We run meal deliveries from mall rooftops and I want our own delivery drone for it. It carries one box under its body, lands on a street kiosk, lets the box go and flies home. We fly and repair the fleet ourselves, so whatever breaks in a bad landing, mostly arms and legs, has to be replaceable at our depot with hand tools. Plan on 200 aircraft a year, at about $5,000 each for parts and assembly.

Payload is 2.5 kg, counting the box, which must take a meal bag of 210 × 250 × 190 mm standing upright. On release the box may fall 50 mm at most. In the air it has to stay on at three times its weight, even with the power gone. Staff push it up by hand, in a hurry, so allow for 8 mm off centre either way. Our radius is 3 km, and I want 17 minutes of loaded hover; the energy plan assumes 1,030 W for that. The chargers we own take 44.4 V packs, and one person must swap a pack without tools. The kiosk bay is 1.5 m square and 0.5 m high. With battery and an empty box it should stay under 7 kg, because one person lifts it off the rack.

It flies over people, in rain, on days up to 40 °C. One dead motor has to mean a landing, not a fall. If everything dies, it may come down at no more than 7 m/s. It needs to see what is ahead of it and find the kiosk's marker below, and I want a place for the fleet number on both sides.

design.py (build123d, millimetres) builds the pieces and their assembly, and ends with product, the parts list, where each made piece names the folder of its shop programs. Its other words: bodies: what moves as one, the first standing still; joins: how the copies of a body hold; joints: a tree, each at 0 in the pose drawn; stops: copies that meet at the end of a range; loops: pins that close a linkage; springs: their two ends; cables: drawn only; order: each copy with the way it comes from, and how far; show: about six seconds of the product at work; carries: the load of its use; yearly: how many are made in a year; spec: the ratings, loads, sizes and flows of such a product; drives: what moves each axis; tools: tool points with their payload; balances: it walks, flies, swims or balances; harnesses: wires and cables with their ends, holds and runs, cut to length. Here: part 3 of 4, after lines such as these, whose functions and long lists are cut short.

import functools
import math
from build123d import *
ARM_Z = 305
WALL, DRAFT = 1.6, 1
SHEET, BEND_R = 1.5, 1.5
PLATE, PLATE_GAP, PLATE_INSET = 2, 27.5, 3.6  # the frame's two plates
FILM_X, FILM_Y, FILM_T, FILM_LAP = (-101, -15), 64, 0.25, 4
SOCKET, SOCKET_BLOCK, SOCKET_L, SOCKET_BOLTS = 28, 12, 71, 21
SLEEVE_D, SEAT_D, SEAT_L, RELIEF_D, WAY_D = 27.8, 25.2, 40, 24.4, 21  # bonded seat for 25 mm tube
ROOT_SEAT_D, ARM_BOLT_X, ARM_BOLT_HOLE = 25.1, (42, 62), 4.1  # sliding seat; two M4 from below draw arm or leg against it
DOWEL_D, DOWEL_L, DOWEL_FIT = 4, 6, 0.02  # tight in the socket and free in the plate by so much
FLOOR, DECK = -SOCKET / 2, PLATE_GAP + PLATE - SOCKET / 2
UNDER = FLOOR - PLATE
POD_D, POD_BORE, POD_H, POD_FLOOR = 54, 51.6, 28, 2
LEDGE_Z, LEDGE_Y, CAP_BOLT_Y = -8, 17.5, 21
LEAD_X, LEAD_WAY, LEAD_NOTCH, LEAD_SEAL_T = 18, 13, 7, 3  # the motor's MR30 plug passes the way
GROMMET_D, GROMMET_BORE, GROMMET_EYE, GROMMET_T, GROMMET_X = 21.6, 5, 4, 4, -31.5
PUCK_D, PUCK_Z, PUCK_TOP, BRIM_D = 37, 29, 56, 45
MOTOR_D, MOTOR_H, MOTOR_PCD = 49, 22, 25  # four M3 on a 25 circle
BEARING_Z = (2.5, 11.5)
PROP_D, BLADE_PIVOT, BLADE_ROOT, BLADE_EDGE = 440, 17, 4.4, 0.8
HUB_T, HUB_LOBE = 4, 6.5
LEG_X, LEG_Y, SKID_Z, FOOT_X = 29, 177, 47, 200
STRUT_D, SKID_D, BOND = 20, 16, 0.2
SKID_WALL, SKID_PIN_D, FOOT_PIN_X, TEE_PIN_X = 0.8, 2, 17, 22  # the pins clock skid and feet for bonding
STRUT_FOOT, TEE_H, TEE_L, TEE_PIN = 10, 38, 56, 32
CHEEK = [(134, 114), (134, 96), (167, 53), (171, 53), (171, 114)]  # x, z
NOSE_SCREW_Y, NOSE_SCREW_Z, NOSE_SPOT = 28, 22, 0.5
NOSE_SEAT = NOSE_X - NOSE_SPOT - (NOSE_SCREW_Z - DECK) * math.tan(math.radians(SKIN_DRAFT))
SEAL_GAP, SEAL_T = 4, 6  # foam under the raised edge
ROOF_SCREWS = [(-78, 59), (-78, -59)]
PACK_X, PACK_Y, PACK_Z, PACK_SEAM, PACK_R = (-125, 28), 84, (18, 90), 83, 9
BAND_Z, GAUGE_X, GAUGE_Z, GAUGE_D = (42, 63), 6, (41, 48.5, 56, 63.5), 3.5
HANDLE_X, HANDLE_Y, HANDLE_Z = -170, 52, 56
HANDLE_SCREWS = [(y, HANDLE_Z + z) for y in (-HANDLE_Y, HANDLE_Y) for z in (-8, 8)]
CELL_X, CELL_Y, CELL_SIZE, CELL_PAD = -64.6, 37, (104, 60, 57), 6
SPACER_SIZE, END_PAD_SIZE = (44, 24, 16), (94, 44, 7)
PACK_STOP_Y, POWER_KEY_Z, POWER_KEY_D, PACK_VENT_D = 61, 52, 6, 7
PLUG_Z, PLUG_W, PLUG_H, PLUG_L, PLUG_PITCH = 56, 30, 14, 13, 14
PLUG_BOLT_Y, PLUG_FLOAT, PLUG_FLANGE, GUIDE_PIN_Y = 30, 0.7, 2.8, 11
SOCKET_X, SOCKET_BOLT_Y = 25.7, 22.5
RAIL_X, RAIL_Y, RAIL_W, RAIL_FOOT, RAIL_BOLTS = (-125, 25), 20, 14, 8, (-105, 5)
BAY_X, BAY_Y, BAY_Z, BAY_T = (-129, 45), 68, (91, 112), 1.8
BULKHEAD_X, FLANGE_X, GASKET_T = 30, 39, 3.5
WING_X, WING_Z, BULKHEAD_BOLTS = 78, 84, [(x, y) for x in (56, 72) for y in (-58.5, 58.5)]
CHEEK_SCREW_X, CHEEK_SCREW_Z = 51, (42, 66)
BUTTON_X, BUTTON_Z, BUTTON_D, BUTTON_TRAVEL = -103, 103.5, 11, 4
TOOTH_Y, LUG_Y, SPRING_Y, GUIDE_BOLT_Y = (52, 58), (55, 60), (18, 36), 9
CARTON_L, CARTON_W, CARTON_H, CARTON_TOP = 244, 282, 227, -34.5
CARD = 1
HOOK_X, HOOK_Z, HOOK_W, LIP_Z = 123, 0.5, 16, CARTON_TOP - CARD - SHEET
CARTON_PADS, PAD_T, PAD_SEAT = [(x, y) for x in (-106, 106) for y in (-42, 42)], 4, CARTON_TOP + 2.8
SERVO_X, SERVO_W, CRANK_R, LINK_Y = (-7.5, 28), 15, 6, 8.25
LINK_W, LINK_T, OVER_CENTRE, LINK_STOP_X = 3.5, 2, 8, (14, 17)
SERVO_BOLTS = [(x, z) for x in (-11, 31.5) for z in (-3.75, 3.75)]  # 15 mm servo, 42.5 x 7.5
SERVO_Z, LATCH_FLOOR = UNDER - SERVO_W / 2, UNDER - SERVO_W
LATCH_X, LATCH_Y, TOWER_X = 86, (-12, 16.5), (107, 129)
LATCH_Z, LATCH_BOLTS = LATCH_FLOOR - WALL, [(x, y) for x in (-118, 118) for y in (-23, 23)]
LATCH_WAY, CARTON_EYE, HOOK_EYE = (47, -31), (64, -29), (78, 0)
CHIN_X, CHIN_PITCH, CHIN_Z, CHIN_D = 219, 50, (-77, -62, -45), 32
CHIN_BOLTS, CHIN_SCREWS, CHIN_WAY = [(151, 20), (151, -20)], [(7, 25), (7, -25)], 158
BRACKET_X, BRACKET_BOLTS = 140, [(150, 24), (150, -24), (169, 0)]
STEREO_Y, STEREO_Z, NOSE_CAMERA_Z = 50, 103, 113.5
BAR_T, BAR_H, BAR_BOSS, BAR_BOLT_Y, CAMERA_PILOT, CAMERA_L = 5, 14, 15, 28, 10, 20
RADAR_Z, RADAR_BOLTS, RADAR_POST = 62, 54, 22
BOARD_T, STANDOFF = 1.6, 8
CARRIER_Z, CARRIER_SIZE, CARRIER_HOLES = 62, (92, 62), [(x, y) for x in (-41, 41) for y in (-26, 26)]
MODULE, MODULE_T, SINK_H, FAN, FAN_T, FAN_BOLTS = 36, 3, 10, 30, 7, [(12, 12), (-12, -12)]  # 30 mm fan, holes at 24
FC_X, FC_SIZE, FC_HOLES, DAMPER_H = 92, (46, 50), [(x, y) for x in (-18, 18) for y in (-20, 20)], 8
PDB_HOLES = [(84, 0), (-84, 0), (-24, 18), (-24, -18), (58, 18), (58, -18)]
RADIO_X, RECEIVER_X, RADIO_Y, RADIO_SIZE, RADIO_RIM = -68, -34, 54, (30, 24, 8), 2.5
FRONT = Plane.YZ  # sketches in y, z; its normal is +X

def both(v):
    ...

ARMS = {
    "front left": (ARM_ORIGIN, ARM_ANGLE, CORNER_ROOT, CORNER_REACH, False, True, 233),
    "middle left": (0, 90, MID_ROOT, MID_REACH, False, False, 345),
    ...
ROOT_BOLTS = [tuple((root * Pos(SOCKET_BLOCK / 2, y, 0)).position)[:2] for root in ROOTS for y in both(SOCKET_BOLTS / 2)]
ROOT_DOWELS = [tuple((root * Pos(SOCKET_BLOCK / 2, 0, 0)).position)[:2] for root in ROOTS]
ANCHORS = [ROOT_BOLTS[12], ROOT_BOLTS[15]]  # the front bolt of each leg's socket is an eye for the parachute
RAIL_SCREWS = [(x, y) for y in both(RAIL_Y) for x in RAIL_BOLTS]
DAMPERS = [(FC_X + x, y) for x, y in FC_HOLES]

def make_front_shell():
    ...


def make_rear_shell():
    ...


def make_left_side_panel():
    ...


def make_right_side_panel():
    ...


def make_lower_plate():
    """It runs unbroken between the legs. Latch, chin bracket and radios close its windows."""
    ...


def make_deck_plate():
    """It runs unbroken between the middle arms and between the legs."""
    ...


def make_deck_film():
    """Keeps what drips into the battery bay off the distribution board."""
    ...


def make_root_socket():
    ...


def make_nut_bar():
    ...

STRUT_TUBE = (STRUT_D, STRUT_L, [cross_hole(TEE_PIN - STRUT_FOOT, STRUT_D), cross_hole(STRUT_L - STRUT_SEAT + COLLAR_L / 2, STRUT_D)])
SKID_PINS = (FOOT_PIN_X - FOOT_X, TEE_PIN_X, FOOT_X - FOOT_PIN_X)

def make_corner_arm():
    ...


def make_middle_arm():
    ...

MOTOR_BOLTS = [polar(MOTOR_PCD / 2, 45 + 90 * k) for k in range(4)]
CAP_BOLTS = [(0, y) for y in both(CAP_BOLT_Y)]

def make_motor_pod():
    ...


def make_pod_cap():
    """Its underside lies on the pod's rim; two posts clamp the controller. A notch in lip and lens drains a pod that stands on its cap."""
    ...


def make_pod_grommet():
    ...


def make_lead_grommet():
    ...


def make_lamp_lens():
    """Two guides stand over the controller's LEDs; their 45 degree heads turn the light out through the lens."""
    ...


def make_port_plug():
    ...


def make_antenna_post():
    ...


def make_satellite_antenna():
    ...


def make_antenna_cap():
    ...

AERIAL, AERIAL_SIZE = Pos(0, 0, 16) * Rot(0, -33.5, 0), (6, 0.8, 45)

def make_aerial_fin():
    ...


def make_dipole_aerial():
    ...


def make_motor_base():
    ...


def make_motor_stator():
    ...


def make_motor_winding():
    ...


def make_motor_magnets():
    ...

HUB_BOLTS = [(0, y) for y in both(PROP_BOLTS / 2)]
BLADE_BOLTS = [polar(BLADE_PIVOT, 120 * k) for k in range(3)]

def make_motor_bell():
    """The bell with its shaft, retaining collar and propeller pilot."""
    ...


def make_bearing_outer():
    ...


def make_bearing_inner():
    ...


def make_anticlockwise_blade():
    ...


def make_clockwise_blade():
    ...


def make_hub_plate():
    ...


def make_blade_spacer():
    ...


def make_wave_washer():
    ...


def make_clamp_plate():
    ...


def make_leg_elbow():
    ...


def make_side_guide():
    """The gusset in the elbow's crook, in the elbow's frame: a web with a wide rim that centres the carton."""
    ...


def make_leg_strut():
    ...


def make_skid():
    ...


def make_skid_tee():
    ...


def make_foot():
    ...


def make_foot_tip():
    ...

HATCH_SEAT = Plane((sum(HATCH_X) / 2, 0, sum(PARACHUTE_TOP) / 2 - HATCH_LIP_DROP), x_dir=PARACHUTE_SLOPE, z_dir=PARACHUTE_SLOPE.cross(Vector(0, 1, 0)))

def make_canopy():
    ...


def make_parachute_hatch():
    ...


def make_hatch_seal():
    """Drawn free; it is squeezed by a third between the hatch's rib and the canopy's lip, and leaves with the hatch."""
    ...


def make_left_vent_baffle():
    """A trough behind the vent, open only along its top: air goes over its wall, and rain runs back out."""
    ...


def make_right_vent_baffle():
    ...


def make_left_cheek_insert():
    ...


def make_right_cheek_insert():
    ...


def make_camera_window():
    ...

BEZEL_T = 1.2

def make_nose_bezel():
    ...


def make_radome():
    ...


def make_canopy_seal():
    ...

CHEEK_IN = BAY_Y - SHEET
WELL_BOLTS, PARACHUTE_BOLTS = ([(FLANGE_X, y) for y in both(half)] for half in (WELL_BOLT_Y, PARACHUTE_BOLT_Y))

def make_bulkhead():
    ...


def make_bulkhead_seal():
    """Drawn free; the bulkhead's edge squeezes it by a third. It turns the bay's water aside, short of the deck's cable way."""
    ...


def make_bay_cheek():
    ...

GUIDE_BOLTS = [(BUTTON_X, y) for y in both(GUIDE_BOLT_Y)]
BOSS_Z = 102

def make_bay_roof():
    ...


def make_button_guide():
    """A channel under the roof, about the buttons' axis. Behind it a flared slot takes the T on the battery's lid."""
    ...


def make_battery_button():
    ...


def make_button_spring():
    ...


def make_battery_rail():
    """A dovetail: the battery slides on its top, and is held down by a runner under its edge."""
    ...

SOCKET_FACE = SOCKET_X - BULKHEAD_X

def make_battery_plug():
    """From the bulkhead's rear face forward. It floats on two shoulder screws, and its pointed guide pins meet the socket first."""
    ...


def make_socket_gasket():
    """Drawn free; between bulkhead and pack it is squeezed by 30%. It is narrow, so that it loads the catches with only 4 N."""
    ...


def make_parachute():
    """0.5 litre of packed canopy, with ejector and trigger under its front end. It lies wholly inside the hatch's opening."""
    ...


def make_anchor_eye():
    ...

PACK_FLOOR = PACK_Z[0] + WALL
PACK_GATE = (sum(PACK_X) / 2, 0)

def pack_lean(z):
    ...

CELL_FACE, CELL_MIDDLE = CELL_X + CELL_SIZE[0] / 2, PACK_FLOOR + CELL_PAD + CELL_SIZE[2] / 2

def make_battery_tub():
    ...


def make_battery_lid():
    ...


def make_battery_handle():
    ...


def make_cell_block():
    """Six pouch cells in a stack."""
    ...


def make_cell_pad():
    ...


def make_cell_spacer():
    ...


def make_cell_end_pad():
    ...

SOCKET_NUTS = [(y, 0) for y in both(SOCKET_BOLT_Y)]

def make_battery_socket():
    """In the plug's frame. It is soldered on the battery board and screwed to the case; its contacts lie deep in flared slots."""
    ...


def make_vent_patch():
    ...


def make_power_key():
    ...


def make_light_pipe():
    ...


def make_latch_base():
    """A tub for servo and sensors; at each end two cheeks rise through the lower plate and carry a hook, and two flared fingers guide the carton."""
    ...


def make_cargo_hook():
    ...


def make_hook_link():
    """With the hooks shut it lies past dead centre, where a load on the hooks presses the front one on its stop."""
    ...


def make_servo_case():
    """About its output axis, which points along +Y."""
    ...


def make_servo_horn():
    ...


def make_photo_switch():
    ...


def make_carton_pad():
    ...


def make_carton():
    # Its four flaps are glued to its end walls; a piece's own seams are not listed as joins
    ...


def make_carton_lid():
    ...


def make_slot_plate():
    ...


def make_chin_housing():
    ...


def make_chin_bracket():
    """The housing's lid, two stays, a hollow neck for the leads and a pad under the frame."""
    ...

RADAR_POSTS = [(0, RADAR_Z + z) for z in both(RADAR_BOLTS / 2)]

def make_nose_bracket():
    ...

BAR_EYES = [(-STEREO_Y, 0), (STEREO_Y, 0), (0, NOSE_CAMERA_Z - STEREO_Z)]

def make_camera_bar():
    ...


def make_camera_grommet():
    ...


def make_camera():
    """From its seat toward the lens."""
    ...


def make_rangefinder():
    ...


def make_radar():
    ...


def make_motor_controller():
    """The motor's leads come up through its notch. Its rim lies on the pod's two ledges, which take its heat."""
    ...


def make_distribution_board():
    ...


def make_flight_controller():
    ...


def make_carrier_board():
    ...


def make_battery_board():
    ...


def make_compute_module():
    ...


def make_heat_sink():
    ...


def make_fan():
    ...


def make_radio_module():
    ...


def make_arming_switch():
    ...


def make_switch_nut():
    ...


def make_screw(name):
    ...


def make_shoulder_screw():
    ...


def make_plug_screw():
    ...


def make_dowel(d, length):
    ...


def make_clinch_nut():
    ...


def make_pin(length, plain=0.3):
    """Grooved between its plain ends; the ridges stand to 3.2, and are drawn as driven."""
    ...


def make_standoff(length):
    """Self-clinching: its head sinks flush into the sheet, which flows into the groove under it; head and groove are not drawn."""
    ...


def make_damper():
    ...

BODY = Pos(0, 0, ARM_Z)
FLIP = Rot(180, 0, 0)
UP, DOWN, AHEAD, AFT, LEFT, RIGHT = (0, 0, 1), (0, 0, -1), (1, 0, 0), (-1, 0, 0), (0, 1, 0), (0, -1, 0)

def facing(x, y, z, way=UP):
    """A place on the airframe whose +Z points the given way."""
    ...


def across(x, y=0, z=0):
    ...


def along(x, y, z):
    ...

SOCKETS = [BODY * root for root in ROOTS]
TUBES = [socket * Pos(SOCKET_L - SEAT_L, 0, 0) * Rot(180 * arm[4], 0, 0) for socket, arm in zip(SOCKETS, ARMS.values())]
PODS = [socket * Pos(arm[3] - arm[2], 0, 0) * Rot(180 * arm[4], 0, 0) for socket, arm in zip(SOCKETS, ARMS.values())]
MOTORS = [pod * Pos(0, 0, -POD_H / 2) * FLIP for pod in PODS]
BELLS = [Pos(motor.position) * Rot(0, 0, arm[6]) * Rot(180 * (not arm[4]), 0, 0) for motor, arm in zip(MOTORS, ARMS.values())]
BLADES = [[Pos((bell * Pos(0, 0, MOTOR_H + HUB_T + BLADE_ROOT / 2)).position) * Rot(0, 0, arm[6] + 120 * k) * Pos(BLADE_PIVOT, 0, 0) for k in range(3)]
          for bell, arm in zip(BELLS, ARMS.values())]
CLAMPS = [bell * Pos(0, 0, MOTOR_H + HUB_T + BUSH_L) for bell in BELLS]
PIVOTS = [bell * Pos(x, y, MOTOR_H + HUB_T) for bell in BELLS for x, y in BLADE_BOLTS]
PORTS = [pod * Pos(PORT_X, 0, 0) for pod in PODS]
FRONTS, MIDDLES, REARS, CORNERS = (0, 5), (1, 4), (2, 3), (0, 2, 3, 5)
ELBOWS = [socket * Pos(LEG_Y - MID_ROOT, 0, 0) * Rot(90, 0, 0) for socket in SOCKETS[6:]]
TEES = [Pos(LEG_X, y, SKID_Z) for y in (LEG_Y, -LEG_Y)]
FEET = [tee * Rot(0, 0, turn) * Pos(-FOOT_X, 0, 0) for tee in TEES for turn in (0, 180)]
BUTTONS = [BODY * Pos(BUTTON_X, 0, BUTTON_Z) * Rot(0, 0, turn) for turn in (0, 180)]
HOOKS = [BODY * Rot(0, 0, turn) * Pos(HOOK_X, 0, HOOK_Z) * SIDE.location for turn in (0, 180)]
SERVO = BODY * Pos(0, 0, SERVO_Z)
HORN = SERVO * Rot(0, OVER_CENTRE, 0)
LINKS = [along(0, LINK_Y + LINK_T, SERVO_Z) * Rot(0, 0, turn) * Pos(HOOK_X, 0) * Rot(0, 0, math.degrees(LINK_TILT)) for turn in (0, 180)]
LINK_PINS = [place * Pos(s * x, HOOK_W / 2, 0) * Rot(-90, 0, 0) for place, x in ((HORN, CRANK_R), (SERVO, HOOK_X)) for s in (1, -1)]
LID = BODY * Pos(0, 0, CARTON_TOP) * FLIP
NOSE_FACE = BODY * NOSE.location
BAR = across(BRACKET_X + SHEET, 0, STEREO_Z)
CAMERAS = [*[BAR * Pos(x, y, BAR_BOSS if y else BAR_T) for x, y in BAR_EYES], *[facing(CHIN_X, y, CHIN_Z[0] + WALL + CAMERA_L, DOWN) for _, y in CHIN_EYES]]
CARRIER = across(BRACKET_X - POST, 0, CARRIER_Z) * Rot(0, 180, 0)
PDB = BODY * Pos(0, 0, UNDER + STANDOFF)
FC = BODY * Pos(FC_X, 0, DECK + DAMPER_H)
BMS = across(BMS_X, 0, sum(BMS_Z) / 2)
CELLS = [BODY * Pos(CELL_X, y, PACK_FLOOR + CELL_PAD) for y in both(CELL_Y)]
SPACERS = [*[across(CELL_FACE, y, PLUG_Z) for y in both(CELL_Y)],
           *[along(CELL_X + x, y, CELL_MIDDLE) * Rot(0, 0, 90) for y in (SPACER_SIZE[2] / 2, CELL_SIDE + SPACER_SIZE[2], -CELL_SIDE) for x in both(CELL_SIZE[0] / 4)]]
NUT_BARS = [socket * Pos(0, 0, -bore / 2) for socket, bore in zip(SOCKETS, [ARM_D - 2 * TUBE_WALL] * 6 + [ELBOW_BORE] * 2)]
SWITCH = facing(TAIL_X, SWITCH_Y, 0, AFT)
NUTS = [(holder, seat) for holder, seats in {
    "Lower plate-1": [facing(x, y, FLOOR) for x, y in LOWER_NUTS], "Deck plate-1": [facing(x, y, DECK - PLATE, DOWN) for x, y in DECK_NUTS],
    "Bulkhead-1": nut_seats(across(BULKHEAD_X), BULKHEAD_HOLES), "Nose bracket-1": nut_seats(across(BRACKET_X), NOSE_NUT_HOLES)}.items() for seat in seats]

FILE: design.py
# Machine screws and studs go in with thread locker, which is not listed as a join
SCREWS = {
    "Lower root screw": ("ISO7380 M3x6", [facing(x, y, UNDER, DOWN) for x, y in ROOT_BOLTS]),
    "Upper root screw": ("ISO7380 M3x6", [facing(x, y, DECK) for x, y in ROOT_BOLTS if (x, y) not in ANCHORS]),
    "Arm bolt": ("ISO7380 M4x8", [socket * Pos(x, 0, -SLEEVE_D / 2) * FLIP for socket in SOCKETS for x in ARM_BOLT_X]),
    "Motor screw": ("ISO7380 M3x6", [pod * Pos(x, y, POD_FLOOR - POD_H / 2) for pod in PODS for x, y in MOTOR_BOLTS]),
    "Cap screw": ("ISO7380 M2.5x25", [pod * Pos(x, y, POD_H / 2 - 0.4) for pod in PODS for x, y in CAP_BOLTS]),
    "Hub screw": ("ISO4762 M3x8", [bell * Pos(x, y, MOTOR_H + HUB_T) for bell in BELLS for x, y in HUB_BOLTS]),
    "Blade bolt": ("ISO4762 M3x12", [clamp * Pos(x, y, SHEET) for clamp in CLAMPS for x, y in BLADE_BOLTS]),
    "Latch screw": ("ISO7380 M3x6", [facing(x, y, UNDER - 2.5, DOWN) for x, y in LATCH_BOLTS]),
    "Servo screw": ("TAPPING 2.9x9.5", [facing(x, -5.5, SERVO_Z + z, LEFT) for x, z in SERVO_BOLTS]),
    "Distribution board screw": ("ISO7380 M3x6", [PDB * Pos(x, y, BOARD_T) for x, y in PDB_HOLES]),
    "Flight controller screw": ("ISO7380 M3x6", [FC * Pos(x, y, BOARD_T) for x, y in FC_HOLES]),
    "Carrier screw": ("ISO7380 M3x6", [CARRIER * Pos(x, y, BOARD_T) for x, y in CARRIER_HOLES]),
    "Fan screw": ("ISO7380 M2.5x12", [CARRIER * Pos(x, y, BOARD_T + MODULE_T + SINK_H + FAN_T) for x, y in FAN_BOLTS]),
    "Rail screw": ("ISO10642 M3x6", [facing(x, y, PACK_Z[0] - 0.14) for x, y in RAIL_SCREWS]),
    "Bulkhead screw": ("ISO7380 M3x5", [facing(x, y, DECK + SHEET) for x, y in BULKHEAD_BOLTS]),
    "Socket screw": ("ISO7380 M3x6", [facing(PACK_X[1] - pack_lean(PLUG_Z + 2), y, PLUG_Z, AHEAD) for y in both(SOCKET_BOLT_Y)]),
    "Cheek screw": ("ISO7380 M3x5", [facing(CHEEK_SCREW_X, s * BAY_Y, z, (0, s, 0)) for s in (1, -1) for z in CHEEK_SCREW_Z]),
    "Guide screw": ("TAPPING 2.9x9.5", [facing(x, y, BOSS_Z - 2, DOWN) for x, y in GUIDE_BOLTS]),
    "Well screw": ("ISO7380 M3x8", [facing(x, y, BAY_Z[0] + BAY_T) for x, y in WELL_BOLTS]),
    "Anchor screw": ("ISO7380 M3x8", [facing(x, y, BAY_Z[0] + BAY_T + SHEET) for x, y in PARACHUTE_BOLTS]),
    "Bracket screw": ("ISO7380 M3x5", [facing(x, y, DECK + SHEET) for x, y in BRACKET_BOLTS]),
    "Bar screw": ("ISO7380 M3x8", [BAR * Pos(y, 0, BAR_T) for y in both(BAR_BOLT_Y)]),
    "Radar screw": ("ISO7380 M3x6", [across(BRACKET_X + RADAR_POST + 2, y, z) for y, z in RADAR_POSTS]),
    "Chin bolt": ("ISO7380 M3x10", [facing(x, y, UNDER - 5.5, DOWN) for x, y in CHIN_BOLTS]),
    "Chin screw": ("TAPPING 2.9x9.5", [facing(CHIN_X + x, y, CHIN_Z[2] + 2) for x, y in CHIN_SCREWS]),
    "Nose screw": ("ISO7380 M3x5", [facing(NOSE_SEAT, y, NOSE_SCREW_Z, AHEAD) for y in both(NOSE_SCREW_Y)]),
    "Roof screw": ("TAPPING 2.9x9.5", [facing(x, y, BAY_Z[1] + WALL) for x, y in ROOF_SCREWS]),
    "Handle screw": ("TAPPING 2.9x9.5", [facing(PACK_X[0] + WALL + pack_lean(z), y, z, AHEAD) for y, z in HANDLE_SCREWS]),
}


def copies(piece, places):
    return [place * piece for place in places]


def screws(name):
    size, places = SCREWS[name]
    return copies(make_screw(size), places)


if __name__ == "__main__":
    assembly = Compound(children=[
        BODY * Pos(0, 0, UNDER) * make_lower_plate(),  # Lower plate-1
        BODY * Pos(0, 0, DECK - PLATE) * make_deck_plate(),  # Deck plate-1
        BODY * Pos(0, 0, DECK - PLATE - FILM_T) * make_deck_film(),  # Deck film-1
        BODY * make_front_shell(),  # Front shell-1
        BODY * make_rear_shell(),  # Rear shell-1
        BODY * make_left_side_panel(),  # Left side panel-1
        BODY * make_right_side_panel(),  # Right side panel-1
        *copies(make_root_socket(), SOCKETS),  # Root socket
        *copies(make_corner_arm(), [TUBES[k] for k in CORNERS]),  # Corner arm
        *copies(make_middle_arm(), [TUBES[k] for k in MIDDLES]),  # Middle arm
        *copies(make_nut_bar(), NUT_BARS),  # Nut bar
        *copies(make_dowel(DOWEL_D, DOWEL_L), [facing(x, y, way[2] * WAY_D / 2, way) for way in (DOWN, UP) for x, y in ROOT_DOWELS]),  # Root dowel
        *copies(make_motor_pod(), PODS),  # Motor pod
        *copies(make_pod_grommet(), [pod * Pos(GROMMET_X, 0, 0) * FRONT.location for pod in PODS]),  # Pod grommet
        *copies(make_lead_grommet(), [pod * Pos(LEAD_X, 0, -POD_H / 2) for pod in PODS]),  # Lead grommet
        *copies(make_motor_controller(), [pod * Pos(0, 0, LEDGE_Z) for pod in PODS]),  # Motor controller
        *copies(make_pod_cap(), [pod * Pos(0, 0, POD_H / 2) for pod in PODS]),  # Pod cap
        *copies(make_lamp_lens(), PODS[:3]),  # Red lens
        *copies(make_lamp_lens(), PODS[3:]),  # Green lens
        *copies(make_port_plug(), [PORTS[k] for k in FRONTS]),  # Port plug
        *copies(make_antenna_post(), [PORTS[k] for k in MIDDLES]),  # Antenna post
        *copies(make_satellite_antenna(), [PORTS[k] * Pos(0, 0, PUCK_Z) for k in MIDDLES]),  # Satellite antenna
        *copies(make_antenna_cap(), [PORTS[k] * Pos(0, 0, PUCK_Z) for k in MIDDLES]),  # Antenna cap
        *copies(make_aerial_fin(), [PORTS[k] for k in REARS]),  # Aerial fin
        *copies(make_dipole_aerial(), [PORTS[k] * AERIAL for k in REARS]),  # Dipole aerial
        *copies(make_motor_base(), MOTORS),  # Motor base
        *copies(make_motor_stator(), MOTORS),  # Motor stator
        *copies(make_motor_winding(), MOTORS),  # Motor winding
        *copies(make_bearing_outer(), [motor * Pos(0, 0, z) for motor in MOTORS for z in BEARING_Z]),  # Bearing outer
        *copies(make_bearing_inner(), [motor * Pos(0, 0, z) for motor in MOTORS for z in BEARING_Z]),  # Bearing inner
        *copies(make_motor_magnets(), BELLS),  # Motor magnets
        *copies(make_motor_bell(), BELLS),  # Motor bell
        *copies(make_hub_plate(), [bell * Pos(0, 0, MOTOR_H) for bell in BELLS]),  # Hub plate
        *copies(make_clockwise_blade(), sum(BLADES[0::2], [])),  # Clockwise blade
        *copies(make_anticlockwise_blade(), sum(BLADES[1::2], [])),  # Anticlockwise blade
        *copies(make_clamp_plate(), CLAMPS),  # Clamp plate
        *copies(make_blade_spacer(), PIVOTS),  # Blade spacer
        *copies(make_wave_washer(), [pivot * Pos(0, 0, BLADE_ROOT) for pivot in PIVOTS]),  # Wave washer
        *copies(make_leg_elbow(), ELBOWS),  # Leg elbow
        *copies(make_side_guide(), ELBOWS),  # Side guide
        *copies(make_leg_strut(), [tee * Pos(0, 0, STRUT_FOOT) * Rot(0, -90, 0) for tee in TEES]),  # Leg strut
        *copies(make_skid_tee(), TEES),  # Skid tee
        *copies(make_pin(24), [tee * Pos(-12, 0, STRUT_FOOT + hole[0][0]) * Rot(0, 90, 0) for tee in TEES for hole in STRUT_TUBE[2]]),  # Strut pin
        *copies(make_skid(), [tee * Pos(-FOOT_X, 0, 0) for tee in TEES]),  # Skid
        *copies(make_dowel(SKID_PIN_D, SKID_D + 4), [tee * Pos(x, SKID_D / 2 + 2, 0) * Rot(90, 0, 0) for tee in TEES for x in SKID_PINS]),  # Skid pin
        *copies(make_foot(), FEET),  # Foot
        *copies(make_foot_tip(), [foot * Pos(0, 0, -SKID_Z) for foot in FEET]),  # Foot tip
        BODY * make_canopy(),  # Canopy-1
        BODY * make_parachute_hatch(),  # Parachute hatch-1
        BODY * HATCH_SEAT.location * make_hatch_seal(),  # Hatch seal-1
        BODY * make_left_cheek_insert(),  # Left cheek insert-1
        BODY * make_right_cheek_insert(),  # Right cheek insert-1
        BODY * make_left_vent_baffle(),  # Left vent baffle-1
        BODY * make_right_vent_baffle(),  # Right vent baffle-1
        NOSE_FACE * make_nose_bezel(),  # Nose bezel-1
        NOSE_FACE * Pos(0, 0, BEZEL_T) * make_radome(),  # Radome-1

        *copies(make_camera_window(), [*[across(CHEEK[3][0] - 0.05, y, STEREO_Z) for y in (STEREO_Y, -STEREO_Y)], NOSE_FACE * Pos(0, NOSE_CAMERA_Z - DECK, BEZEL_T)]),  # Camera window
        *copies(make_canopy_seal(), [BODY * Pos(0, 0, DECK), BODY * Pos(0, 0, DECK + SEAL_T) * FLIP]),  # Canopy seal
        across(BULKHEAD_X) * make_bulkhead(),  # Bulkhead-1
        BODY * Pos(0, 0, DECK) * make_bulkhead_seal(),  # Bulkhead seal-1
        *copies(make_bay_cheek(), [along(0, BAY_Y, 0), along(0, -CHEEK_IN, 0)]),  # Bay cheek
        BODY * make_bay_roof(),  # Bay roof-1
        BUTTONS[0] * make_button_guide(),  # Button guide-1
        *copies(make_battery_button(), BUTTONS),  # Battery button
        *copies(make_button_spring(), [button * Pos(0, SPRING_Y[0], 0) * Rot(-90, 0, 0) for button in BUTTONS]),  # Button spring
        *copies(make_battery_rail(), [BODY * Pos(0, y, DECK) for y in both(RAIL_Y)]),  # Battery rail
        across(BULKHEAD_X, 0, PLUG_Z) * make_battery_plug(),  # Battery plug-1
        across(BULKHEAD_X - GASKET_T, 0, PLUG_Z) * make_socket_gasket(),  # Socket gasket-1
        BODY * make_parachute(),  # Parachute-1
        *copies(make_anchor_eye(), [facing(x, y, DECK + SHEET) for x, y in ANCHORS]),  # Anchor eye
        BODY * make_battery_tub(),  # Battery tub-1
        BODY * make_battery_lid(),  # Battery lid-1
        BODY * make_battery_handle(),  # Battery handle-1
        *copies(make_cell_block(), CELLS),  # Cell block
        *copies(make_cell_pad(), [BODY * Pos(CELL_X, 0, PACK_FLOOR + z) for z in (0, CELL_PAD + CELL_SIZE[2])]),  # Cell pad
        *copies(make_cell_spacer(), SPACERS),  # Cell spacer
        across(CELL_FACE - CELL_SIZE[0] - END_PAD_SIZE[2], 0, CELL_MIDDLE) * make_cell_end_pad(),  # Cell end pad-1
        *copies(make_vent_patch(), [across(PACK_X[1] - pack_lean(HANDLE_Z), y, HANDLE_Z) * Rot(DRAFT, 0, 0) for y in both(HANDLE_Y)]),  # Vent patch
        facing(GAUGE_X, PACK_Y - pack_lean(POWER_KEY_Z + 4), POWER_KEY_Z, LEFT) * make_power_key(),  # Power key-1
        BMS * make_battery_board(),  # Battery board-1
        across(BULKHEAD_X, 0, PLUG_Z) * make_battery_socket(),  # Battery socket-1
        *copies(make_light_pipe(), [facing(GAUGE_X, pack_lean(z + 2) - PACK_Y, z, RIGHT) for z in GAUGE_Z]),  # Light pipe
        BODY * make_latch_base(),  # Latch base-1
        SERVO * make_servo_case(),  # Servo case-1
        HORN * make_servo_horn(),  # Servo horn-1
        *copies(make_cargo_hook(), HOOKS),  # Cargo hook
        *copies(make_pin(28, plain=9), [facing(x, LATCH_Y[0], HOOK_Z, LEFT) for x in (HOOK_X, -HOOK_X)]),  # Hook pin
        *copies(make_hook_link(), LINKS),  # Hook link
        *copies(make_shoulder_screw(), LINK_PINS),  # Shoulder screw
        *copies(make_photo_switch(), [BODY * Pos(x, y, LATCH_FLOOR) for x, y in (CARTON_EYE, HOOK_EYE)]),  # Photo switch
        *copies(make_carton_pad(), [BODY * Pos(x, y, PAD_SEAT - PAD_T) for x, y in CARTON_PADS]),  # Carton pad
        BODY * Pos(0, 0, CARTON_TOP - CARTON_H) * make_carton(),  # Carton-1
        LID * make_carton_lid(),  # Carton lid-1
        *copies(make_slot_plate(), [LID * Pos(0, 0, CARD) * Rot(0, 0, turn) for turn in (0, 180)]),  # Slot plate
        BODY * make_chin_bracket(),  # Chin bracket-1
        BODY * Pos(CHIN_X, 0, 0) * make_chin_housing(),  # Chin housing-1
        across(BRACKET_X) * make_nose_bracket(),  # Nose bracket-1
        BAR * make_camera_bar(),  # Camera bar-1
        *copies(make_camera_grommet(), [BAR * Pos(x, y) for x, y in BAR_EYES]),  # Camera grommet
        *copies(make_camera(), CAMERAS[:5]),  # Camera
        CAMERAS[5] * make_rangefinder(),  # Rangefinder-1
        across(BRACKET_X + RADAR_POST, 0, RADAR_Z) * make_radar(),  # Radar-1
        *copies(make_standoff(RADAR_POST), [across(BRACKET_X, y, z) for y, z in RADAR_POSTS]),  # Radar standoff
        *copies(make_standoff(STANDOFF), [*[PDB * Pos(x, y, -STANDOFF) for x, y in PDB_HOLES], *[CARRIER * Pos(x, y, -STANDOFF) for x, y in CARRIER_HOLES]]),  # Board standoff
        PDB * make_distribution_board(),  # Distribution board-1
        FC * make_flight_controller(),  # Flight controller-1
        *copies(make_damper(), [facing(x, y, DECK) for x, y in DAMPERS]),  # Damper
        CARRIER * make_carrier_board(),  # Carrier board-1
        CARRIER * Pos(0, 0, BOARD_T) * make_compute_module(),  # Compute module-1
        CARRIER * Pos(0, 0, BOARD_T + MODULE_T) * make_heat_sink(),  # Heat sink-1
        CARRIER * Pos(0, 0, BOARD_T + MODULE_T + SINK_H) * make_fan(),  # Fan-1
        *copies(make_radio_module(), [BODY * Pos(RECEIVER_X, y, FLOOR) for y in (RADIO_Y, -RADIO_Y)]),  # Satellite receiver
        BODY * Pos(RADIO_X, RADIO_Y, FLOOR) * make_radio_module(),  # Cellular modem-1
        BODY * Pos(RADIO_X, -RADIO_Y, FLOOR) * make_radio_module(),  # Telemetry radio-1
        SWITCH * make_arming_switch(),  # Arming switch-1
        SWITCH * Pos(0, 0, -WALL - 4) * make_switch_nut(),  # Switch nut-1
        *copies(make_clinch_nut(), [seat for _, seat in NUTS]),  # Clinch nut
        *screws("Lower root screw"),  # Lower root screw
        *screws("Upper root screw"),  # Upper root screw
        *screws("Arm bolt"),  # Arm bolt
        *screws("Motor screw"),  # Motor screw
        *screws("Cap screw"),  # Cap screw
        *screws("Hub screw"),  # Hub screw
        *screws("Blade bolt"),  # Blade bolt
        *screws("Latch screw"),  # Latch screw
        *screws("Servo screw"),  # Servo screw
        *screws("Distribution board screw"),  # Distribution board screw
        *screws("Flight controller screw"),  # Flight controller screw
        *screws("Carrier screw"),  # Carrier screw
        *screws("Fan screw"),  # Fan screw
        *screws("Rail screw"),  # Rail screw
        *screws("Bulkhead screw"),  # Bulkhead screw
        *copies(make_plug_screw(), [facing(BULKHEAD_X + SHEET, y, PLUG_Z, AHEAD) for y in both(PLUG_BOLT_Y)]),  # Plug screw
        *screws("Socket screw"),  # Socket screw
        *screws("Well screw"),  # Well screw
        *screws("Cheek screw"),  # Cheek screw
        *screws("Guide screw"),  # Guide screw
        *screws("Anchor screw"),  # Anchor screw
        *screws("Bracket screw"),  # Bracket screw
        *screws("Bar screw"),  # Bar screw
        *screws("Radar screw"),  # Radar screw
        *screws("Chin bolt"),  # Chin bolt
        *screws("Chin screw"),  # Chin screw
        *screws("Nose screw"),  # Nose screw
        *screws("Roof screw"),  # Roof screw
        *screws("Handle screw"),  # Handle screw
    ])


# ---------------------------------------------------------------- pieces

GREY, GREY_PAINT, BLACK, YELLOW, YELLOW_PAINT = "#4b4f56 plastic", "#4b4f56 paint", "#1d1e21 plastic", "#f8b020 plastic", "#f8b020 paint"
AL_6061, AL_7075, AL_5052 = "aluminium 6061-T6", "aluminium 7075-T6", "aluminium 5052-H32"
MADE = {
    (AL_7075, "black anodised aluminium"): ["Lower plate", "Deck plate", "Hub plate", "Clamp plate"],
    (AL_7075, GREY_PAINT): ["Corner arm", "Middle arm", "Leg strut", "Skid"],
    (AL_6061, GREY_PAINT): ["Root socket", "Motor pod", "Leg elbow"],
    (AL_6061, "black anodised aluminium"): ["Cargo hook", "Camera bar"],
    (AL_6061, "aluminium"): ["Nut bar"],
    (AL_5052, "black anodised aluminium"): ["Bulkhead", "Nose bracket"],
    ("aluminium 6063-T6", "aluminium"): ["Heat sink"],
    ("stainless steel 304", "stainless steel"): ["Button spring"],
    ("stainless spring steel 301", "stainless steel"): ["Hook link"],
    ("PA12", GREY): ["Front shell", "Rear shell", "Port plug", "Antenna post", "Antenna cap", "Aerial fin", "Skid tee", "Button guide", "Battery handle",
                     "Latch base", "Chin bracket", "Chin housing", "Side guide"],
    ("PA12", "#b9bdc6 paint"): ["Left side panel", "Right side panel"],
    ("PA12", "#2c2d31 plastic"): ["Left cheek insert", "Right cheek insert", "Left vent baffle", "Right vent baffle", "Nose bezel", "Battery button"],
    ("PA12", YELLOW_PAINT): ["Radome", "Parachute hatch"],
    ("PC-ABS", YELLOW): ["Canopy"],
    ("PC-ABS V0", GREY): ["Bay roof", "Battery tub", "Battery lid"],
    ("ASA", GREY): ["Pod cap", "Bay cheek"],
    ("PA6-GF30", GREY): ["Foot"],
    ("PA6-GF30", "#2c2d31 plastic"): ["Clockwise blade", "Anticlockwise blade"],
    ("rubber EPDM", "#3a3d42 rubber"): ["Foot tip"],
    ("acetal (POM)", BLACK): ["Battery rail"],
    ("PET", BLACK): ["Deck film"],
    ("foam", "black foam"): ["Pod grommet", "Lead grommet", "Camera grommet", "Canopy seal", "Hatch seal", "Bulkhead seal", "Socket gasket", "Cell pad", "Cell spacer",
                             "Cell end pad", "Carton pad"],
    ("card", "#eceef4 card"): ["Carton", "Carton lid"],
    ("ABS", "#d4d6dc plastic"): ["Slot plate"],
    ("FR4", "green"): ["Motor controller", "Distribution board", "Flight controller", "Carrier board", "Battery board"],
}


def thread(d, start, end, male=False):
    return {"male": male, "d": d, "pitch": {2.5: 0.45, 3: 0.5, 8: 0.75}[d], "from": start, "to": end}


def bought(name, finish, material, grams, threads=()):
    return {"bought": name, "finish": finish, "material": material, "grams": grams, **({"threads": list(threads)} if threads else {})}


MOTOR = "brushless outrunner motor 4209, 170 rpm/V, 44.4 V 620 W, on two 685ZZ bearings, with an MR30 plug"
SERVO_UNIT = "sealed metal-geared servo 35.5 x 15, 5 V, 1.5 N m"
PIECES = {
    **{name: {"folder": name.lower().replace(" ", "_"), "material": material, "finish": finish} for (material, finish), names in MADE.items() for name in names},
    "Red lens": {"folder": "lamp_lens", "material": "PC", "finish": "#f0352c plastic"},
    "Green lens": {"folder": "lamp_lens", "material": "PC", "finish": "#4cf09a plastic"},
    "Motor base": bought(MOTOR, "black anodised aluminium", "aluminium", 18, [thread(3, (x, y, 0), (x, y, 4)) for x, y in MOTOR_BOLTS]),
    "Motor stator": bought(MOTOR, "steel", "steel", 44),
    "Motor winding": bought(MOTOR, "copper", "copper", 26),
    "Bearing outer": bought(MOTOR, "steel", "steel", 1.3),
    "Bearing inner": bought(MOTOR, "steel", "steel", 0.7),
    "Motor magnets": bought(MOTOR, "blackened steel", "steel", 32),
    "Motor bell": bought(MOTOR, "black anodised aluminium", "aluminium", 16, [thread(3, (x, y, MOTOR_H), (x, y, 17.5)) for x, y in HUB_BOLTS]),
    "Servo case": bought(SERVO_UNIT, "black anodised aluminium", "aluminium", 39),
    "Servo horn": bought(SERVO_UNIT, "aluminium", "aluminium", 4, [thread(2.5, (x, HOOK_W / 2, 0), (x, 3.3, 0)) for x in both(CRANK_R)]),
    "Photo switch": bought("reflective infrared proximity sensor 5 V, with lead", BLACK, "PC", 2),
    "Satellite antenna": bought("active helical GNSS antenna 28 x 23, with coax lead", "copper", "PC", 10),
    "Dipole aerial": bought("printed meander dipole antenna 45 x 6, 1.7 to 2.7 GHz, with coax lead", BLACK, "FR4", 1),
    "Satellite receiver": bought("RTK GNSS receiver module, CAN, 5 V 0.6 W", "steel", "aluminium", 9),
    "Cellular modem": bought("LTE modem module, USB, 5 V 2 W", "steel", "aluminium", 10),
    "Telemetry radio": bought("telemetry radio and identity beacon module, CAN, 5 V 1 W", "steel", "aluminium", 9),
    "Camera": bought("global-shutter USB camera module 14 x 14, 5 V 0.7 W, with lead", BLACK, "aluminium", 6),
    "Camera window": bought("coated glass window 15 x 0.7", "#101216 glass", "glass", 0.3),
    "Rangefinder": bought("laser rangefinder module 5 V 0.4 W, with lead", BLACK, "PC", 4),
    "Radar": bought("77 GHz radar module 40 x 44, 5 V 2.5 W, with lead", BLACK, "PC", 30),
    "Compute module": bought("solder-down compute module 36 x 36, 5 V 8 W", "steel", "aluminium", 12),
    "Fan": bought("fan 30 x 30 x 7, 5 V 0.6 W", BLACK, "PBT-GF30", 6),
    "Parachute": bought("parachute pack with 1.5 m canopy, gas ejector and self-powered trigger, for 9.5 kg at 6.3 m/s", "#d8531c plastic", "PA6", 230),
    "Anchor eye": bought("collar eye bolt M3, stainless, breaks at 2.5 kN", "stainless steel", "stainless steel 316", 2.1, [thread(3, (0, 0, 0), (0, 0, -7.5), male=True)]),
    "Cell block": bought("lithium pouch cell block 6S, 22.2 V 8 Ah, with leads and thermistor", "aluminium", "aluminium", 690),
    "Battery plug": bought("floating blade battery plug with guide pins, 2 + 3 poles, 60 V 90 A", BLACK, "PBT-GF30 V0", 12),
    "Battery socket": bought("board-mount blade battery socket, 2 + 3 poles, 60 V 90 A", BLACK, "PBT-GF30 V0", 15,
                             [thread(3, (y, z, SOCKET_FACE), (y, z, SOCKET_FACE - 5)) for y, z in SOCKET_NUTS]),
    "Plug screw": bought("low-head shoulder screw 5 x 3, M3", "stainless steel", "stainless steel 303", 1.3, [thread(3, (0, 0, 0), (0, 0, -3), male=True)]),
    "Vent patch": bought("self-adhesive battery vent and burst patch 29 x 13, membrane on a PET carrier, opens at 0.1 bar", BLACK, "PET", 0.1),
    "Power key": bought("sealed push-button cap for a 6 hole", BLACK, "rubber EPDM", 0.2),
    "Blade spacer": bought("hard-anodised spacer 5 x 5 for M3", "black anodised aluminium", "aluminium", 0.16),
    "Wave washer": {"bought": "DIN137 M5", "finish": "blackened steel"},
    "Light pipe": bought("light pipe for a 3.5 hole", "#b8ffd8 plastic", "PC", 0.1),
    "Arming switch": bought("sealed latching push switch M8, 24 V 1 A", BLACK, "aluminium", 3, [thread(8, (0, 0, 0), (0, 0, -10), male=True)]),
    "Switch nut": {"bought": "ISO4035 M8x0.75"},
    "Clinch nut": bought("self-clinching nut M3 for sheet from 1.5 mm, hardened stainless", "stainless steel", "steel", 0.35, [thread(3, (0, 0, -1.4), (0, 0, 1.6))]),
    "Damper": bought("vibration damper M3 male-female 7 x 8, with 4 mm stud", "#2a62c9 rubber", "silicone", 1,
                     [thread(3, (0, 0, 0), (0, 0, -4), male=True), thread(3, (0, 0, DAMPER_H), (0, 0, DAMPER_H - 5))]),
    "Board standoff": {"bought": f"STANDOFF M3x{STANDOFF}", "finish": "stainless steel"},
    "Radar standoff": {"bought": f"STANDOFF M3x{RADAR_POST}", "finish": "stainless steel"},
    "Shoulder screw": bought("socket shoulder screw 3 x 2.5, M2.5", "blackened steel", "alloy steel 42CrMo4", 0.5, [thread(2.5, (0, 0, 0), (0, 0, -4), male=True)]),
    "Root dowel": {"bought": f"ISO2338 {DOWEL_D}x{DOWEL_L}", "finish": "stainless steel"},
    "Skid pin": {"bought": f"ISO2338 {SKID_PIN_D}x{SKID_D + 4}", "finish": "blackened steel"},
    "Strut pin": bought("grooved pin 3 x 24, ISO 8740", "blackened steel", "steel", 1.3),
    "Hook pin": bought("centre-grooved pin 3 x 28, ISO 8742", "stainless steel", "stainless steel 303", 1.55),
    **{name: {"bought": size, "finish": "blackened steel"} for name, (size, _) in SCREWS.items()},
}


# ---------------------------------------------------------------- bodies, joins and joints

def named(piece, *numbers):
    return [f"{piece}-{n}" for n in numbers]


def every(piece, count, batch=0):
    """The first so many copies of a piece, or a later batch of them."""
    return named(piece, *range(batch * count + 1, (batch + 1) * count + 1))


def point(place, x=0, y=0, z=0):
    return [round(v, 3) for v in (place * Pos(x, y, z)).position]


def direction(place, way):
    return [round(v, 4) for v in (place * Pos(way)).position - place.position]


def blades_of(k):
    return every("Anticlockwise blade" if k % 2 else "Clockwise blade", 3, k // 2)


def motor_of(k):
    """Its fixed and its turning parts."""
    n = k + 1
    return [f"Motor base-{n}", f"Motor stator-{n}", f"Motor winding-{n}", *every("Bearing outer", 2, k)], [f"Motor bell-{n}", f"Motor magnets-{n}", *every("Bearing inner", 2, k)]


ROTORS = [f"{name} rotor" for name in ARMS]
ARM_COPIES = ["Corner arm-1", "Middle arm-1", "Corner arm-2", "Corner arm-3", "Middle arm-2", "Corner arm-4"]
LENSES = every("Red lens", 3) + every("Green lens", 3)
PORT_FITTINGS = ["Port plug-1", "Antenna post-1", "Aerial fin-1", "Aerial fin-2", "Antenna post-2", "Port plug-2"]
RADIOS = ["Satellite receiver-1", "Satellite receiver-2", "Cellular modem-1", "Telemetry radio-1"]
CHEEK_INSERTS, BAFFLES = ["Left cheek insert-1", "Right cheek insert-1"], ["Left vent baffle-1", "Right vent baffle-1"]
HUB_POSTS, CARRIER_POSTS = every("Board standoff", 6), named("Board standoff", 7, 8, 9, 10)
ENDS, SIDES = ("front", "rear"), ("left", "right")
RELEASE, CARTON_DROP = 145 + OVER_CENTRE, ARM_Z + CARTON_TOP - CARTON_H

BODIES = {
    "airframe": [],
    # Each blade is held by its wave washer's friction, and can be pushed round its spacer for packing; it is listed as fast to its rotor
    **{rotor: [*motor_of(k)[1], f"Hub plate-{k + 1}", f"Clamp plate-{k + 1}", *blades_of(k), *every("Hub screw", 2, k), *every("Blade bolt", 3, k),
               *every("Blade spacer", 3, k), *every("Wave washer", 3, k)] for k, rotor in enumerate(ROTORS)},
    "horn": ["Servo horn-1", *every("Shoulder screw", 2)],
    **{f"{end} link": [f"Hook link-{n}"] for n, end in enumerate(ENDS, 1)},
    **{f"{end} hook": [f"Cargo hook-{n}", f"Hook pin-{n}", f"Shoulder screw-{n + 2}"] for n, end in enumerate(ENDS, 1)},
    **{f"{side} button": [f"Battery button-{n}"] for n, side in enumerate(SIDES, 1)},
    "battery": ["Battery tub-1", "Battery lid-1", "Battery handle-1", "Battery board-1", "Battery socket-1", *every("Cell block", 2), *every("Cell pad", 2),
                *every("Light pipe", 4), *every("Handle screw", 4), *every("Socket screw", 2), *every("Cell spacer", 8), "Cell end pad-1", *every("Vent patch", 2), "Power key-1"],
    "carton": ["Carton-1", "Carton lid-1", *every("Slot plate", 2)],
}

BONDED = [
    *[("Lower plate-1", other) for other in ("Front shell-1", "Rear shell-1", *RADIOS)],
    ("Left side panel-1", "Front shell-1"), ("Right side panel-1", "Front shell-1"),
    *zip(ARM_COPIES + every("Leg elbow", 2), every("Nut bar", 8)), *zip(every("Skid pin", 6), named("Skid", 1, 1, 1, 2, 2, 2)),
    *zip(every("Cell spacer", 8), named("Cell block", 1, 2, 1, 1, 2, 2, 1, 1)), *zip(every("Side guide", 2), every("Leg elbow", 2)),
    *[pair for others in (ARM_COPIES, LENSES, PORT_FITTINGS, every("Pod grommet", 6), every("Lead grommet", 6)) for pair in zip(others, every("Motor pod", 6))],
    *[(f"{a}-{n}", f"{b}-{n}") for n in (1, 2) for a, b in (("Satellite antenna", "Antenna post"), ("Antenna cap", "Antenna post"), ("Leg strut", "Leg elbow"),
                                                          ("Leg strut", "Skid tee"), ("Skid", "Skid tee"), ("Dipole aerial", "Aerial fin"))],
    *zip(every("Foot", 4), named("Skid", 1, 1, 2, 2)), *zip(every("Foot tip", 4), every("Foot", 4)), *zip(named("Strut pin", 1, 3), every("Skid tee", 2)),
    *[(insert, "Canopy-1") for insert in (*CHEEK_INSERTS, *BAFFLES, "Nose bezel-1")], *zip(every("Camera window", 3), (*CHEEK_INSERTS, "Nose bezel-1")),
    ("Radome-1", "Nose bezel-1"), ("Parachute hatch-1", "Parachute-1"), ("Socket gasket-1", "Bulkhead-1"), ("Heat sink-1", "Compute module-1"),
    ("Hatch seal-1", "Parachute hatch-1"), ("Bulkhead seal-1", "Deck plate-1"),
    *[(copy, holder) for holder, held in {
        "Deck plate-1": ["Deck film-1", *every("Canopy seal", 2)], "Camera bar-1": every("Camera", 3) + every("Camera grommet", 3),
        "Chin housing-1": ["Camera-4", "Camera-5", "Rangefinder-1"],
        "Latch base-1": every("Photo switch", 2) + every("Carton pad", 4), "Carton-1": ["Carton lid-1", *every("Slot plate", 2)], "Carton lid-1": every("Slot plate", 2),
        "Battery tub-1": ["Cell pad-1", "Battery socket-1", "Battery board-1", *every("Light pipe", 4), *every("Vent patch", 2), "Power key-1"],
        "Battery board-1": every("Cell spacer", 2),
        "Cell pad-1": every("Cell block", 2), "Cell block-1": ["Cell pad-2", "Cell end pad-1"]}.items() for copy in held],
]
PRESSED = [*zip(every("Root dowel", 16), 2 * every("Root socket", 8)), *zip(named("Strut pin", 2, 4), every("Leg elbow", 2)),
           *zip(every("Hook pin", 2), every("Cargo hook", 2)), *[(f"Clinch nut-{n}", holder) for n, (holder, _) in enumerate(NUTS, 1)],
           *[(post, "Lower plate-1") for post in HUB_POSTS], *[(post, "Nose bracket-1") for post in CARRIER_POSTS + every("Radar standoff", 2)]]
JOINS = [*[[*pair, "glue"] for pair in BONDED], *[[*pair, "press"] for pair in PRESSED],
         ["Battery lid-1", "Battery tub-1", "weld"], ["Compute module-1", "Carrier board-1", "solder"], ["Battery socket-1", "Battery board-1", "solder"]]

JOINTS = [
    *[{"name": rotor, "type": "hinge", "on": "airframe", "moves": rotor, "at": point(motor, z=MOTOR_H / 2), "axis": UP} for rotor, motor in zip(ROTORS, MOTORS)],
    {"name": "release", "type": "hinge", "on": "airframe", "moves": "horn", "at": point(SERVO), "axis": RIGHT, "range": [0, RELEASE]},
    *[{"name": f"{end} link", "type": "hinge", "on": "horn", "moves": f"{end} link", "at": point(HORN, x, LINK_Y), "axis": LEFT} for end, x in zip(ENDS, (CRANK_R, -CRANK_R))],
    *[{"name": f"{end} hook", "type": "hinge", "on": "airframe", "moves": f"{end} hook", "at": point(hook), "axis": direction(hook, UP)} for end, hook in zip(ENDS, HOOKS)],
    *[{"name": f"{side} button", "type": "slide", "on": "airframe", "moves": f"{side} button", "at": point(button, y=TOOTH_Y[0]), "axis": direction(button, RIGHT),
       "range": [0, BUTTON_TRAVEL]} for side, button in zip(SIDES, BUTTONS)],
    {"name": "battery", "type": "slide", "on": "airframe", "moves": "battery", "at": point(BODY, *PACK_GATE, PACK_Z[0]), "axis": AFT, "range": [0, 200], "comes_out": True,
     "after": {f"{side} button": BUTTON_TRAVEL for side in SIDES}, "holds_by": ["Battery button-1", "Battery lid-1"]},
    {"name": "carton", "type": "slide", "on": "airframe", "moves": "carton", "at": point(BODY, z=CARTON_TOP), "axis": DOWN, "range": [0, CARTON_DROP], "comes_out": True,
     "after": {"release": RELEASE}, "holds_by": "load"},  # the two hooks hold it by its slots, and once they open it drops by its weight
]


# ---------------------------------------------------------------- order of assembly

def put(names, way=UP, travel=40):
    return {"put": [names] if isinstance(names, str) else list(names), "from": way, "travel": travel}


def moved_in(name, *moves):
    return {"put": [name], "path": moves}


def drive_in(name, count=None, batch=0):
    size, places = SCREWS[name]
    count = count or len(places)
    return put(every(name, count, batch), direction(places[batch * count], UP), float(size.split("x")[1]) + 4)


def group(name, first, *steps):
    return {"group": name, "steps": [{"put": [first]}, *steps]}


def clinch(sheet):
    return [put(f"Clinch nut-{n}", direction(seat, UP), 5) for n, (holder, seat) in enumerate(NUTS, 1) if holder == sheet]


def fitting_steps(k):
    """The fitting's spigot keys pod and tube while their bond sets."""
    if k in REARS:
        n = REARS.index(k) + 1
        return [group(f"fin {n}", f"Aerial fin-{n}", put(f"Dipole aerial-{n}", direction(PORTS[k] * AERIAL, DOWN), 60)), put(f"@fin {n}", DOWN)]
    if k in MIDDLES:
        return [put(f"{piece}-{MIDDLES.index(k) + 1}") for piece in ("Antenna post", "Satellite antenna", "Antenna cap")]
    return [put(PORT_FITTINGS[k])]


def arm_steps(k):
    """An arm is built, wired and run on the bench; it goes into its socket plug first, and two bolts hold it."""
    def under_brim(name, lift):
        return moved_in(name, *[direction(PODS[k], move) for move in ((0, 0, lift), (6, 0, 0), (0, 0, 40))])

    n, out, cap_side = k + 1, direction(PODS[k], AHEAD), direction(PODS[k], UP)
    return [group(f"arm {n}", ARM_COPIES[k], put(f"Nut bar-{n}", direction(PODS[k], AFT)), put(f"Motor pod-{n}", out), *fitting_steps(k),
                  put(sum(motor_of(k), []), direction(MOTORS[k], UP)), drive_in("Motor screw", 4, k), put(f"Lead grommet-{n}", cap_side),
                  moved_in(f"Pod grommet-{n}", direction(PODS[k], (15, 0, 0)), direction(PODS[k], (0, 0, 30))),
                  under_brim(f"Motor controller-{n}", 24), put(LENSES[k], cap_side), under_brim(f"Pod cap-{n}", 6), drive_in("Cap screw", 2, k)),
            put(f"@arm {n}", out, 50), drive_in("Arm bolt", 2, k)]


def leg_steps(k):
    n, socket = k + 1, SOCKETS[6 + k]
    return [group(f"leg {n}", f"Leg elbow-{n}", put(f"Nut bar-{6 + n}", direction(socket, AFT)), put(f"Leg strut-{n}", DOWN), put(f"Skid tee-{n}", DOWN),
                  put(every("Strut pin", 2, k), AHEAD), put(f"Skid-{n}", AHEAD, 240), put(f"Foot-{2 * n - 1}", AFT), put(f"Foot-{2 * n}", AHEAD),
                  put(every("Skid pin", 3, k), LEFT), put(every("Foot tip", 2, k), DOWN), put(f"Side guide-{n}", direction(socket * Rot(0, 45, 0), DOWN))),
            put(f"@leg {n}", direction(socket, AHEAD), 50), drive_in("Arm bolt", 2, 6 + k)]


def propeller_steps(k):
    """Its three blades are a set, matched by their moment about the pivot. The bolts are tightened onto the spacers, with thread locker."""
    way = direction(MOTORS[k], UP)
    return [put(f"Hub plate-{k + 1}", way), drive_in("Hub screw", 2, k), put(every("Blade spacer", 3, k), way), put(blades_of(k), way), put(every("Wave washer", 3, k), way),
            put(f"Clamp plate-{k + 1}", way), drive_in("Blade bolt", 3, k)]


ORDER = [
    {"put": ["Lower plate-1"]}, put("Front shell-1", DOWN), put("Rear shell-1", DOWN), put("Arming switch-1", AFT), put("Switch nut-1", AHEAD),
    *[moved_in(f"Root socket-{n}", direction(socket, (SOCKET_BLOCK - SOCKET_L - 1, 0, 0)), [0, 0, 40]) for n, socket in enumerate(SOCKETS, 1)],
    put(every("Root dowel", 8), DOWN, 12), drive_in("Lower root screw"), *clinch("Lower plate-1"), put(HUB_POSTS, DOWN, 12),
    *[step for k in range(6) for step in arm_steps(k)],
    *leg_steps(0), *leg_steps(1),
    group("latch", "Latch base-1", put(["Servo case-1", "Servo horn-1"]), drive_in("Servo screw"), put(every("Photo switch", 2)),
          put(every("Cargo hook", 2), DOWN, 60), put(every("Hook pin", 2), LEFT), moved_in("Hook link-1", [0, 0, 2.2], [130, 0, 0]), put("Hook link-2", AFT, 130),
          put(every("Shoulder screw", 4), LEFT, 16), put(every("Carton pad", 4), DOWN)),
    put("@latch", DOWN), drive_in("Latch screw"),
    group("chin", "Chin housing-1", put(["Camera-4", "Camera-5", "Rangefinder-1"]), put("Chin bracket-1"), drive_in("Chin screw")),
    put("@chin", DOWN), drive_in("Chin bolt"),
    put("Distribution board-1"), drive_in("Distribution board screw"), put(RADIOS),
    group("deck", "Deck plate-1", *clinch("Deck plate-1"), put("Deck film-1", DOWN)), put(every("Root dowel", 8, 1), UP, 12), put("@deck"),
    drive_in("Upper root screw"), put(every("Battery rail", 2)), drive_in("Rail screw"),
    group("bulkhead", "Bulkhead-1", *clinch("Bulkhead-1"), put("Battery plug-1", AHEAD), put(every("Plug screw", 2), AHEAD, 10), put("Socket gasket-1", AFT)),
    put("Bulkhead seal-1"), put("@bulkhead"), drive_in("Bulkhead screw"), put(every("Anchor eye", 2), UP, 12),
    put(every("Bay cheek", 2), UP, 80), drive_in("Cheek screw", 2), drive_in("Cheek screw", 2, 1),
    group("roof", "Bay roof-1", *[moved_in(f"Battery button-{n}", direction(button, (0, -7, 0)), [0, 0, -30]) for n, button in enumerate(BUTTONS, 1)],
          put(every("Button spring", 2), DOWN), put("Button guide-1", DOWN), drive_in("Guide screw")),
    put(every("Damper", 4)), put("Flight controller-1"), drive_in("Flight controller screw"),
    put("@roof"), drive_in("Well screw"), put("Parachute-1", UP, 60), drive_in("Anchor screw"),
    group("computer", "Carrier board-1", put("Compute module-1", AFT), put("Heat sink-1", AFT), put("Fan-1", AFT), drive_in("Fan screw")),
    group("nose", "Nose bracket-1", *clinch("Nose bracket-1"), put(CARRIER_POSTS, AHEAD, 12), put(every("Radar standoff", 2), AFT), put("@computer", AFT), drive_in("Carrier screw")),
    put("@nose"), drive_in("Bracket screw"),
    group("cameras", "Camera bar-1", put(every("Camera grommet", 3), AFT), put(every("Camera", 3), AHEAD)), put("@cameras", AHEAD), drive_in("Bar screw"),
    put("Radar-1", AHEAD), drive_in("Radar screw"), put(every("Canopy seal", 2)),
    group("canopy", "Canopy-1", put("Nose bezel-1", AHEAD), put("Radome-1", AHEAD), put(CHEEK_INSERTS[0], LEFT), put(CHEEK_INSERTS[1], RIGHT),
          put(every("Camera window", 3), AHEAD), *[moved_in(baffle, [0, y, 0], [0, 0, -90]) for baffle, y in zip(BAFFLES, both(20))]),
    moved_in("@canopy", [0, 0, 2.5], [34, 0, 7], [0, 0, 130]), drive_in("Nose screw"), drive_in("Roof screw"),
    group("hatch", "Parachute hatch-1", put("Hatch seal-1", DOWN)), put("@hatch"),
    put("Left side panel-1", LEFT, 10), put("Right side panel-1", RIGHT, 10),
    *[step for k in range(6) for step in propeller_steps(k)],
    # Cells, board and socket are joined and soldered in the open, and go into the case as one
    group("core", "Cell pad-1", put(every("Cell block", 2), UP, 70), put(every("Cell spacer", 4), UP, 70), put("Battery board-1", AHEAD), put("Battery socket-1", AHEAD)),
    group("battery", "Battery tub-1", put("Battery handle-1", AFT), drive_in("Handle screw"), put(every("Vent patch", 2), AHEAD), put("@core", UP, 80), drive_in("Socket screw"),
          put(every("Cell spacer", 4, 1), UP, 70), put("Cell end pad-1", UP, 70), put(every("Light pipe", 4), RIGHT), put("Power key-1", LEFT), put("Cell pad-2"), put("Battery lid-1")),
    {**put("@battery", AFT, 200), "aside": {f"Battery button-{n}": direction(button, (0, -BUTTON_TRAVEL, 0)) for n, button in enumerate(BUTTONS, 1)}},
    group("carton", "Carton-1", put(every("Slot plate", 2)), put("Carton lid-1", UP, 60)),
    put("@carton", DOWN),  # the servo holds the hooks open for this step, which is listed with them shut
]


# ---------------------------------------------------------------- wiring

# Rails
#   44.4 V: two cell blocks in series, the battery board's 60 A fuse and switch, and the blade plug, to the distribution board;
#     23 A in loaded hover, and the flight controller holds bursts to 60 A, at which the rotors lift 1.8 times the loaded weight.
#     The pack goes in dead. Its key wakes it; if the presence pin is made, it charges the bus through 11 ohms for 0.1 s and then closes.
#     While its switch is open, its CAN pair is parted from the plug
#     each arm, 4 A in hover and 10 A in bursts: fused at 12 A, on 13 A contacts and AWG16; its controller makes its own 12 V and 3.3 V
#   12 V and 5 V, 5 A each: the distribution board's two converters, each behind its own fuse
#     12 V, fused at 2 A for the carrier board, and at 0.5 A for the arming switch, whose signal reaches each arm through its own resistor.
#       Without it no gate driver has a supply; in flight each controller holds its own on, and lets go at touchdown
#     5 V, fused at 1 A for the flight controller, 2 A for the servo, 0.5 A for the latch sensors and 1.5 A for receivers and radios
#   5 V 3 A: the carrier board's converter, for the compute module; fused at 1.5 A for cameras and rangefinder, and 1 A for radar and fan
# Drivers and inputs
#   each motor, 7 A in hover and held to 15 A by a shunt: the controller in its pod, by Motor leads; that by its Arm loom (44.4 V, arming signal, CAN)
#   servo, carton sensor and hook sensor: the flight controller, by their leads to the distribution board and the Flight link
#   cameras, rangefinder, radar and fan: the carrier board, by their leads; that by the Computer link (12 V, CAN, USB)
#   receivers and telemetry radio: CAN, by their leads; modem: USB; each has its aerial at the end of an arm, by Coax
#   parachute: its own cell fires it; the flight controller's trigger reaches it by the Parachute lead
# Pods are sealed at motor and arm, and drained at cap and floor; hatch and bulkhead are sealed; frame, nose and chin are drained; all boards are varnished

SUPPLIES = {**dict.fromkeys(("VBAT", "+5V", "SERVO_5V", "LATCH_5V", "RADIO_5V", "EYE_5V", "RADAR_5V"), "red"), "+12V": "orange", "FUSED_12V": "orange", "ARMED_12V": "violet",
            "GND": "black", "PACK_MINUS": "black", "U": "blue", "V": "yellow", "W": "brown"}
COLOURS = SUPPLIES | {"CANH": "yellow", "CANL": "green"}
HOVER_AMPS = 23
HUB, PILOT_BOARD, COMPUTER, PACK_BOARD = "Distribution board-1", "Flight controller-1", "Carrier board-1", "Battery board-1"
LANE = 6.5  # looms lie on one side of a root socket, coax on the other


def socket_on(board_copy, ref, **words):
    return {"board": board_copy, "ref": ref, **words}


def end_on(copy, by, place, at, out, row=LEFT, **words):
    return {"on": copy, "by": by, "at": point(place, *at), "out": direction(place, out), "row": direction(place, row), **words}


def led(*points, place=BODY):
    return [point(place, *at) for at in points]


def taped(copy, at, way, place=BODY):
    return {"by": "tape", "on": copy, "at": point(place, *at), "along": direction(place, way)}


def wires(nets, size="AWG28", amps=0.1, **heavy):
    """Pin to pin; supply and return carry the amps, and heavy names the nets of another size."""
    def carried(net):
        return amps if net in heavy or not heavy and net in SUPPLIES else 0.1

    return [[net, f"a.{pin}", f"b.{pin}", f"{heavy.get(net, size)} {COLOURS.get(net, ('white', 'grey', 'blue')[pin % 3])}", carried(net)] for pin, net in enumerate(nets, 1)]


def harness(name, after, a, way, b, cores, **holds):
    return {"name": name, "after": after, "ends": {"a": a, "b": b}, "holds": holds, "runs": [["a", *way, "b"]], "wires": cores}


def twisted(loom):
    return loom | {"runs": [{"via": run, "cover": "twisted"} for run in loom["runs"]]}


def braided(loom):
    """Braid covers all but the last free length."""
    run = loom["runs"][0]
    return loom | {"runs": [{"via": run[:-2], "cover": "braid"}, run[-3:]]}
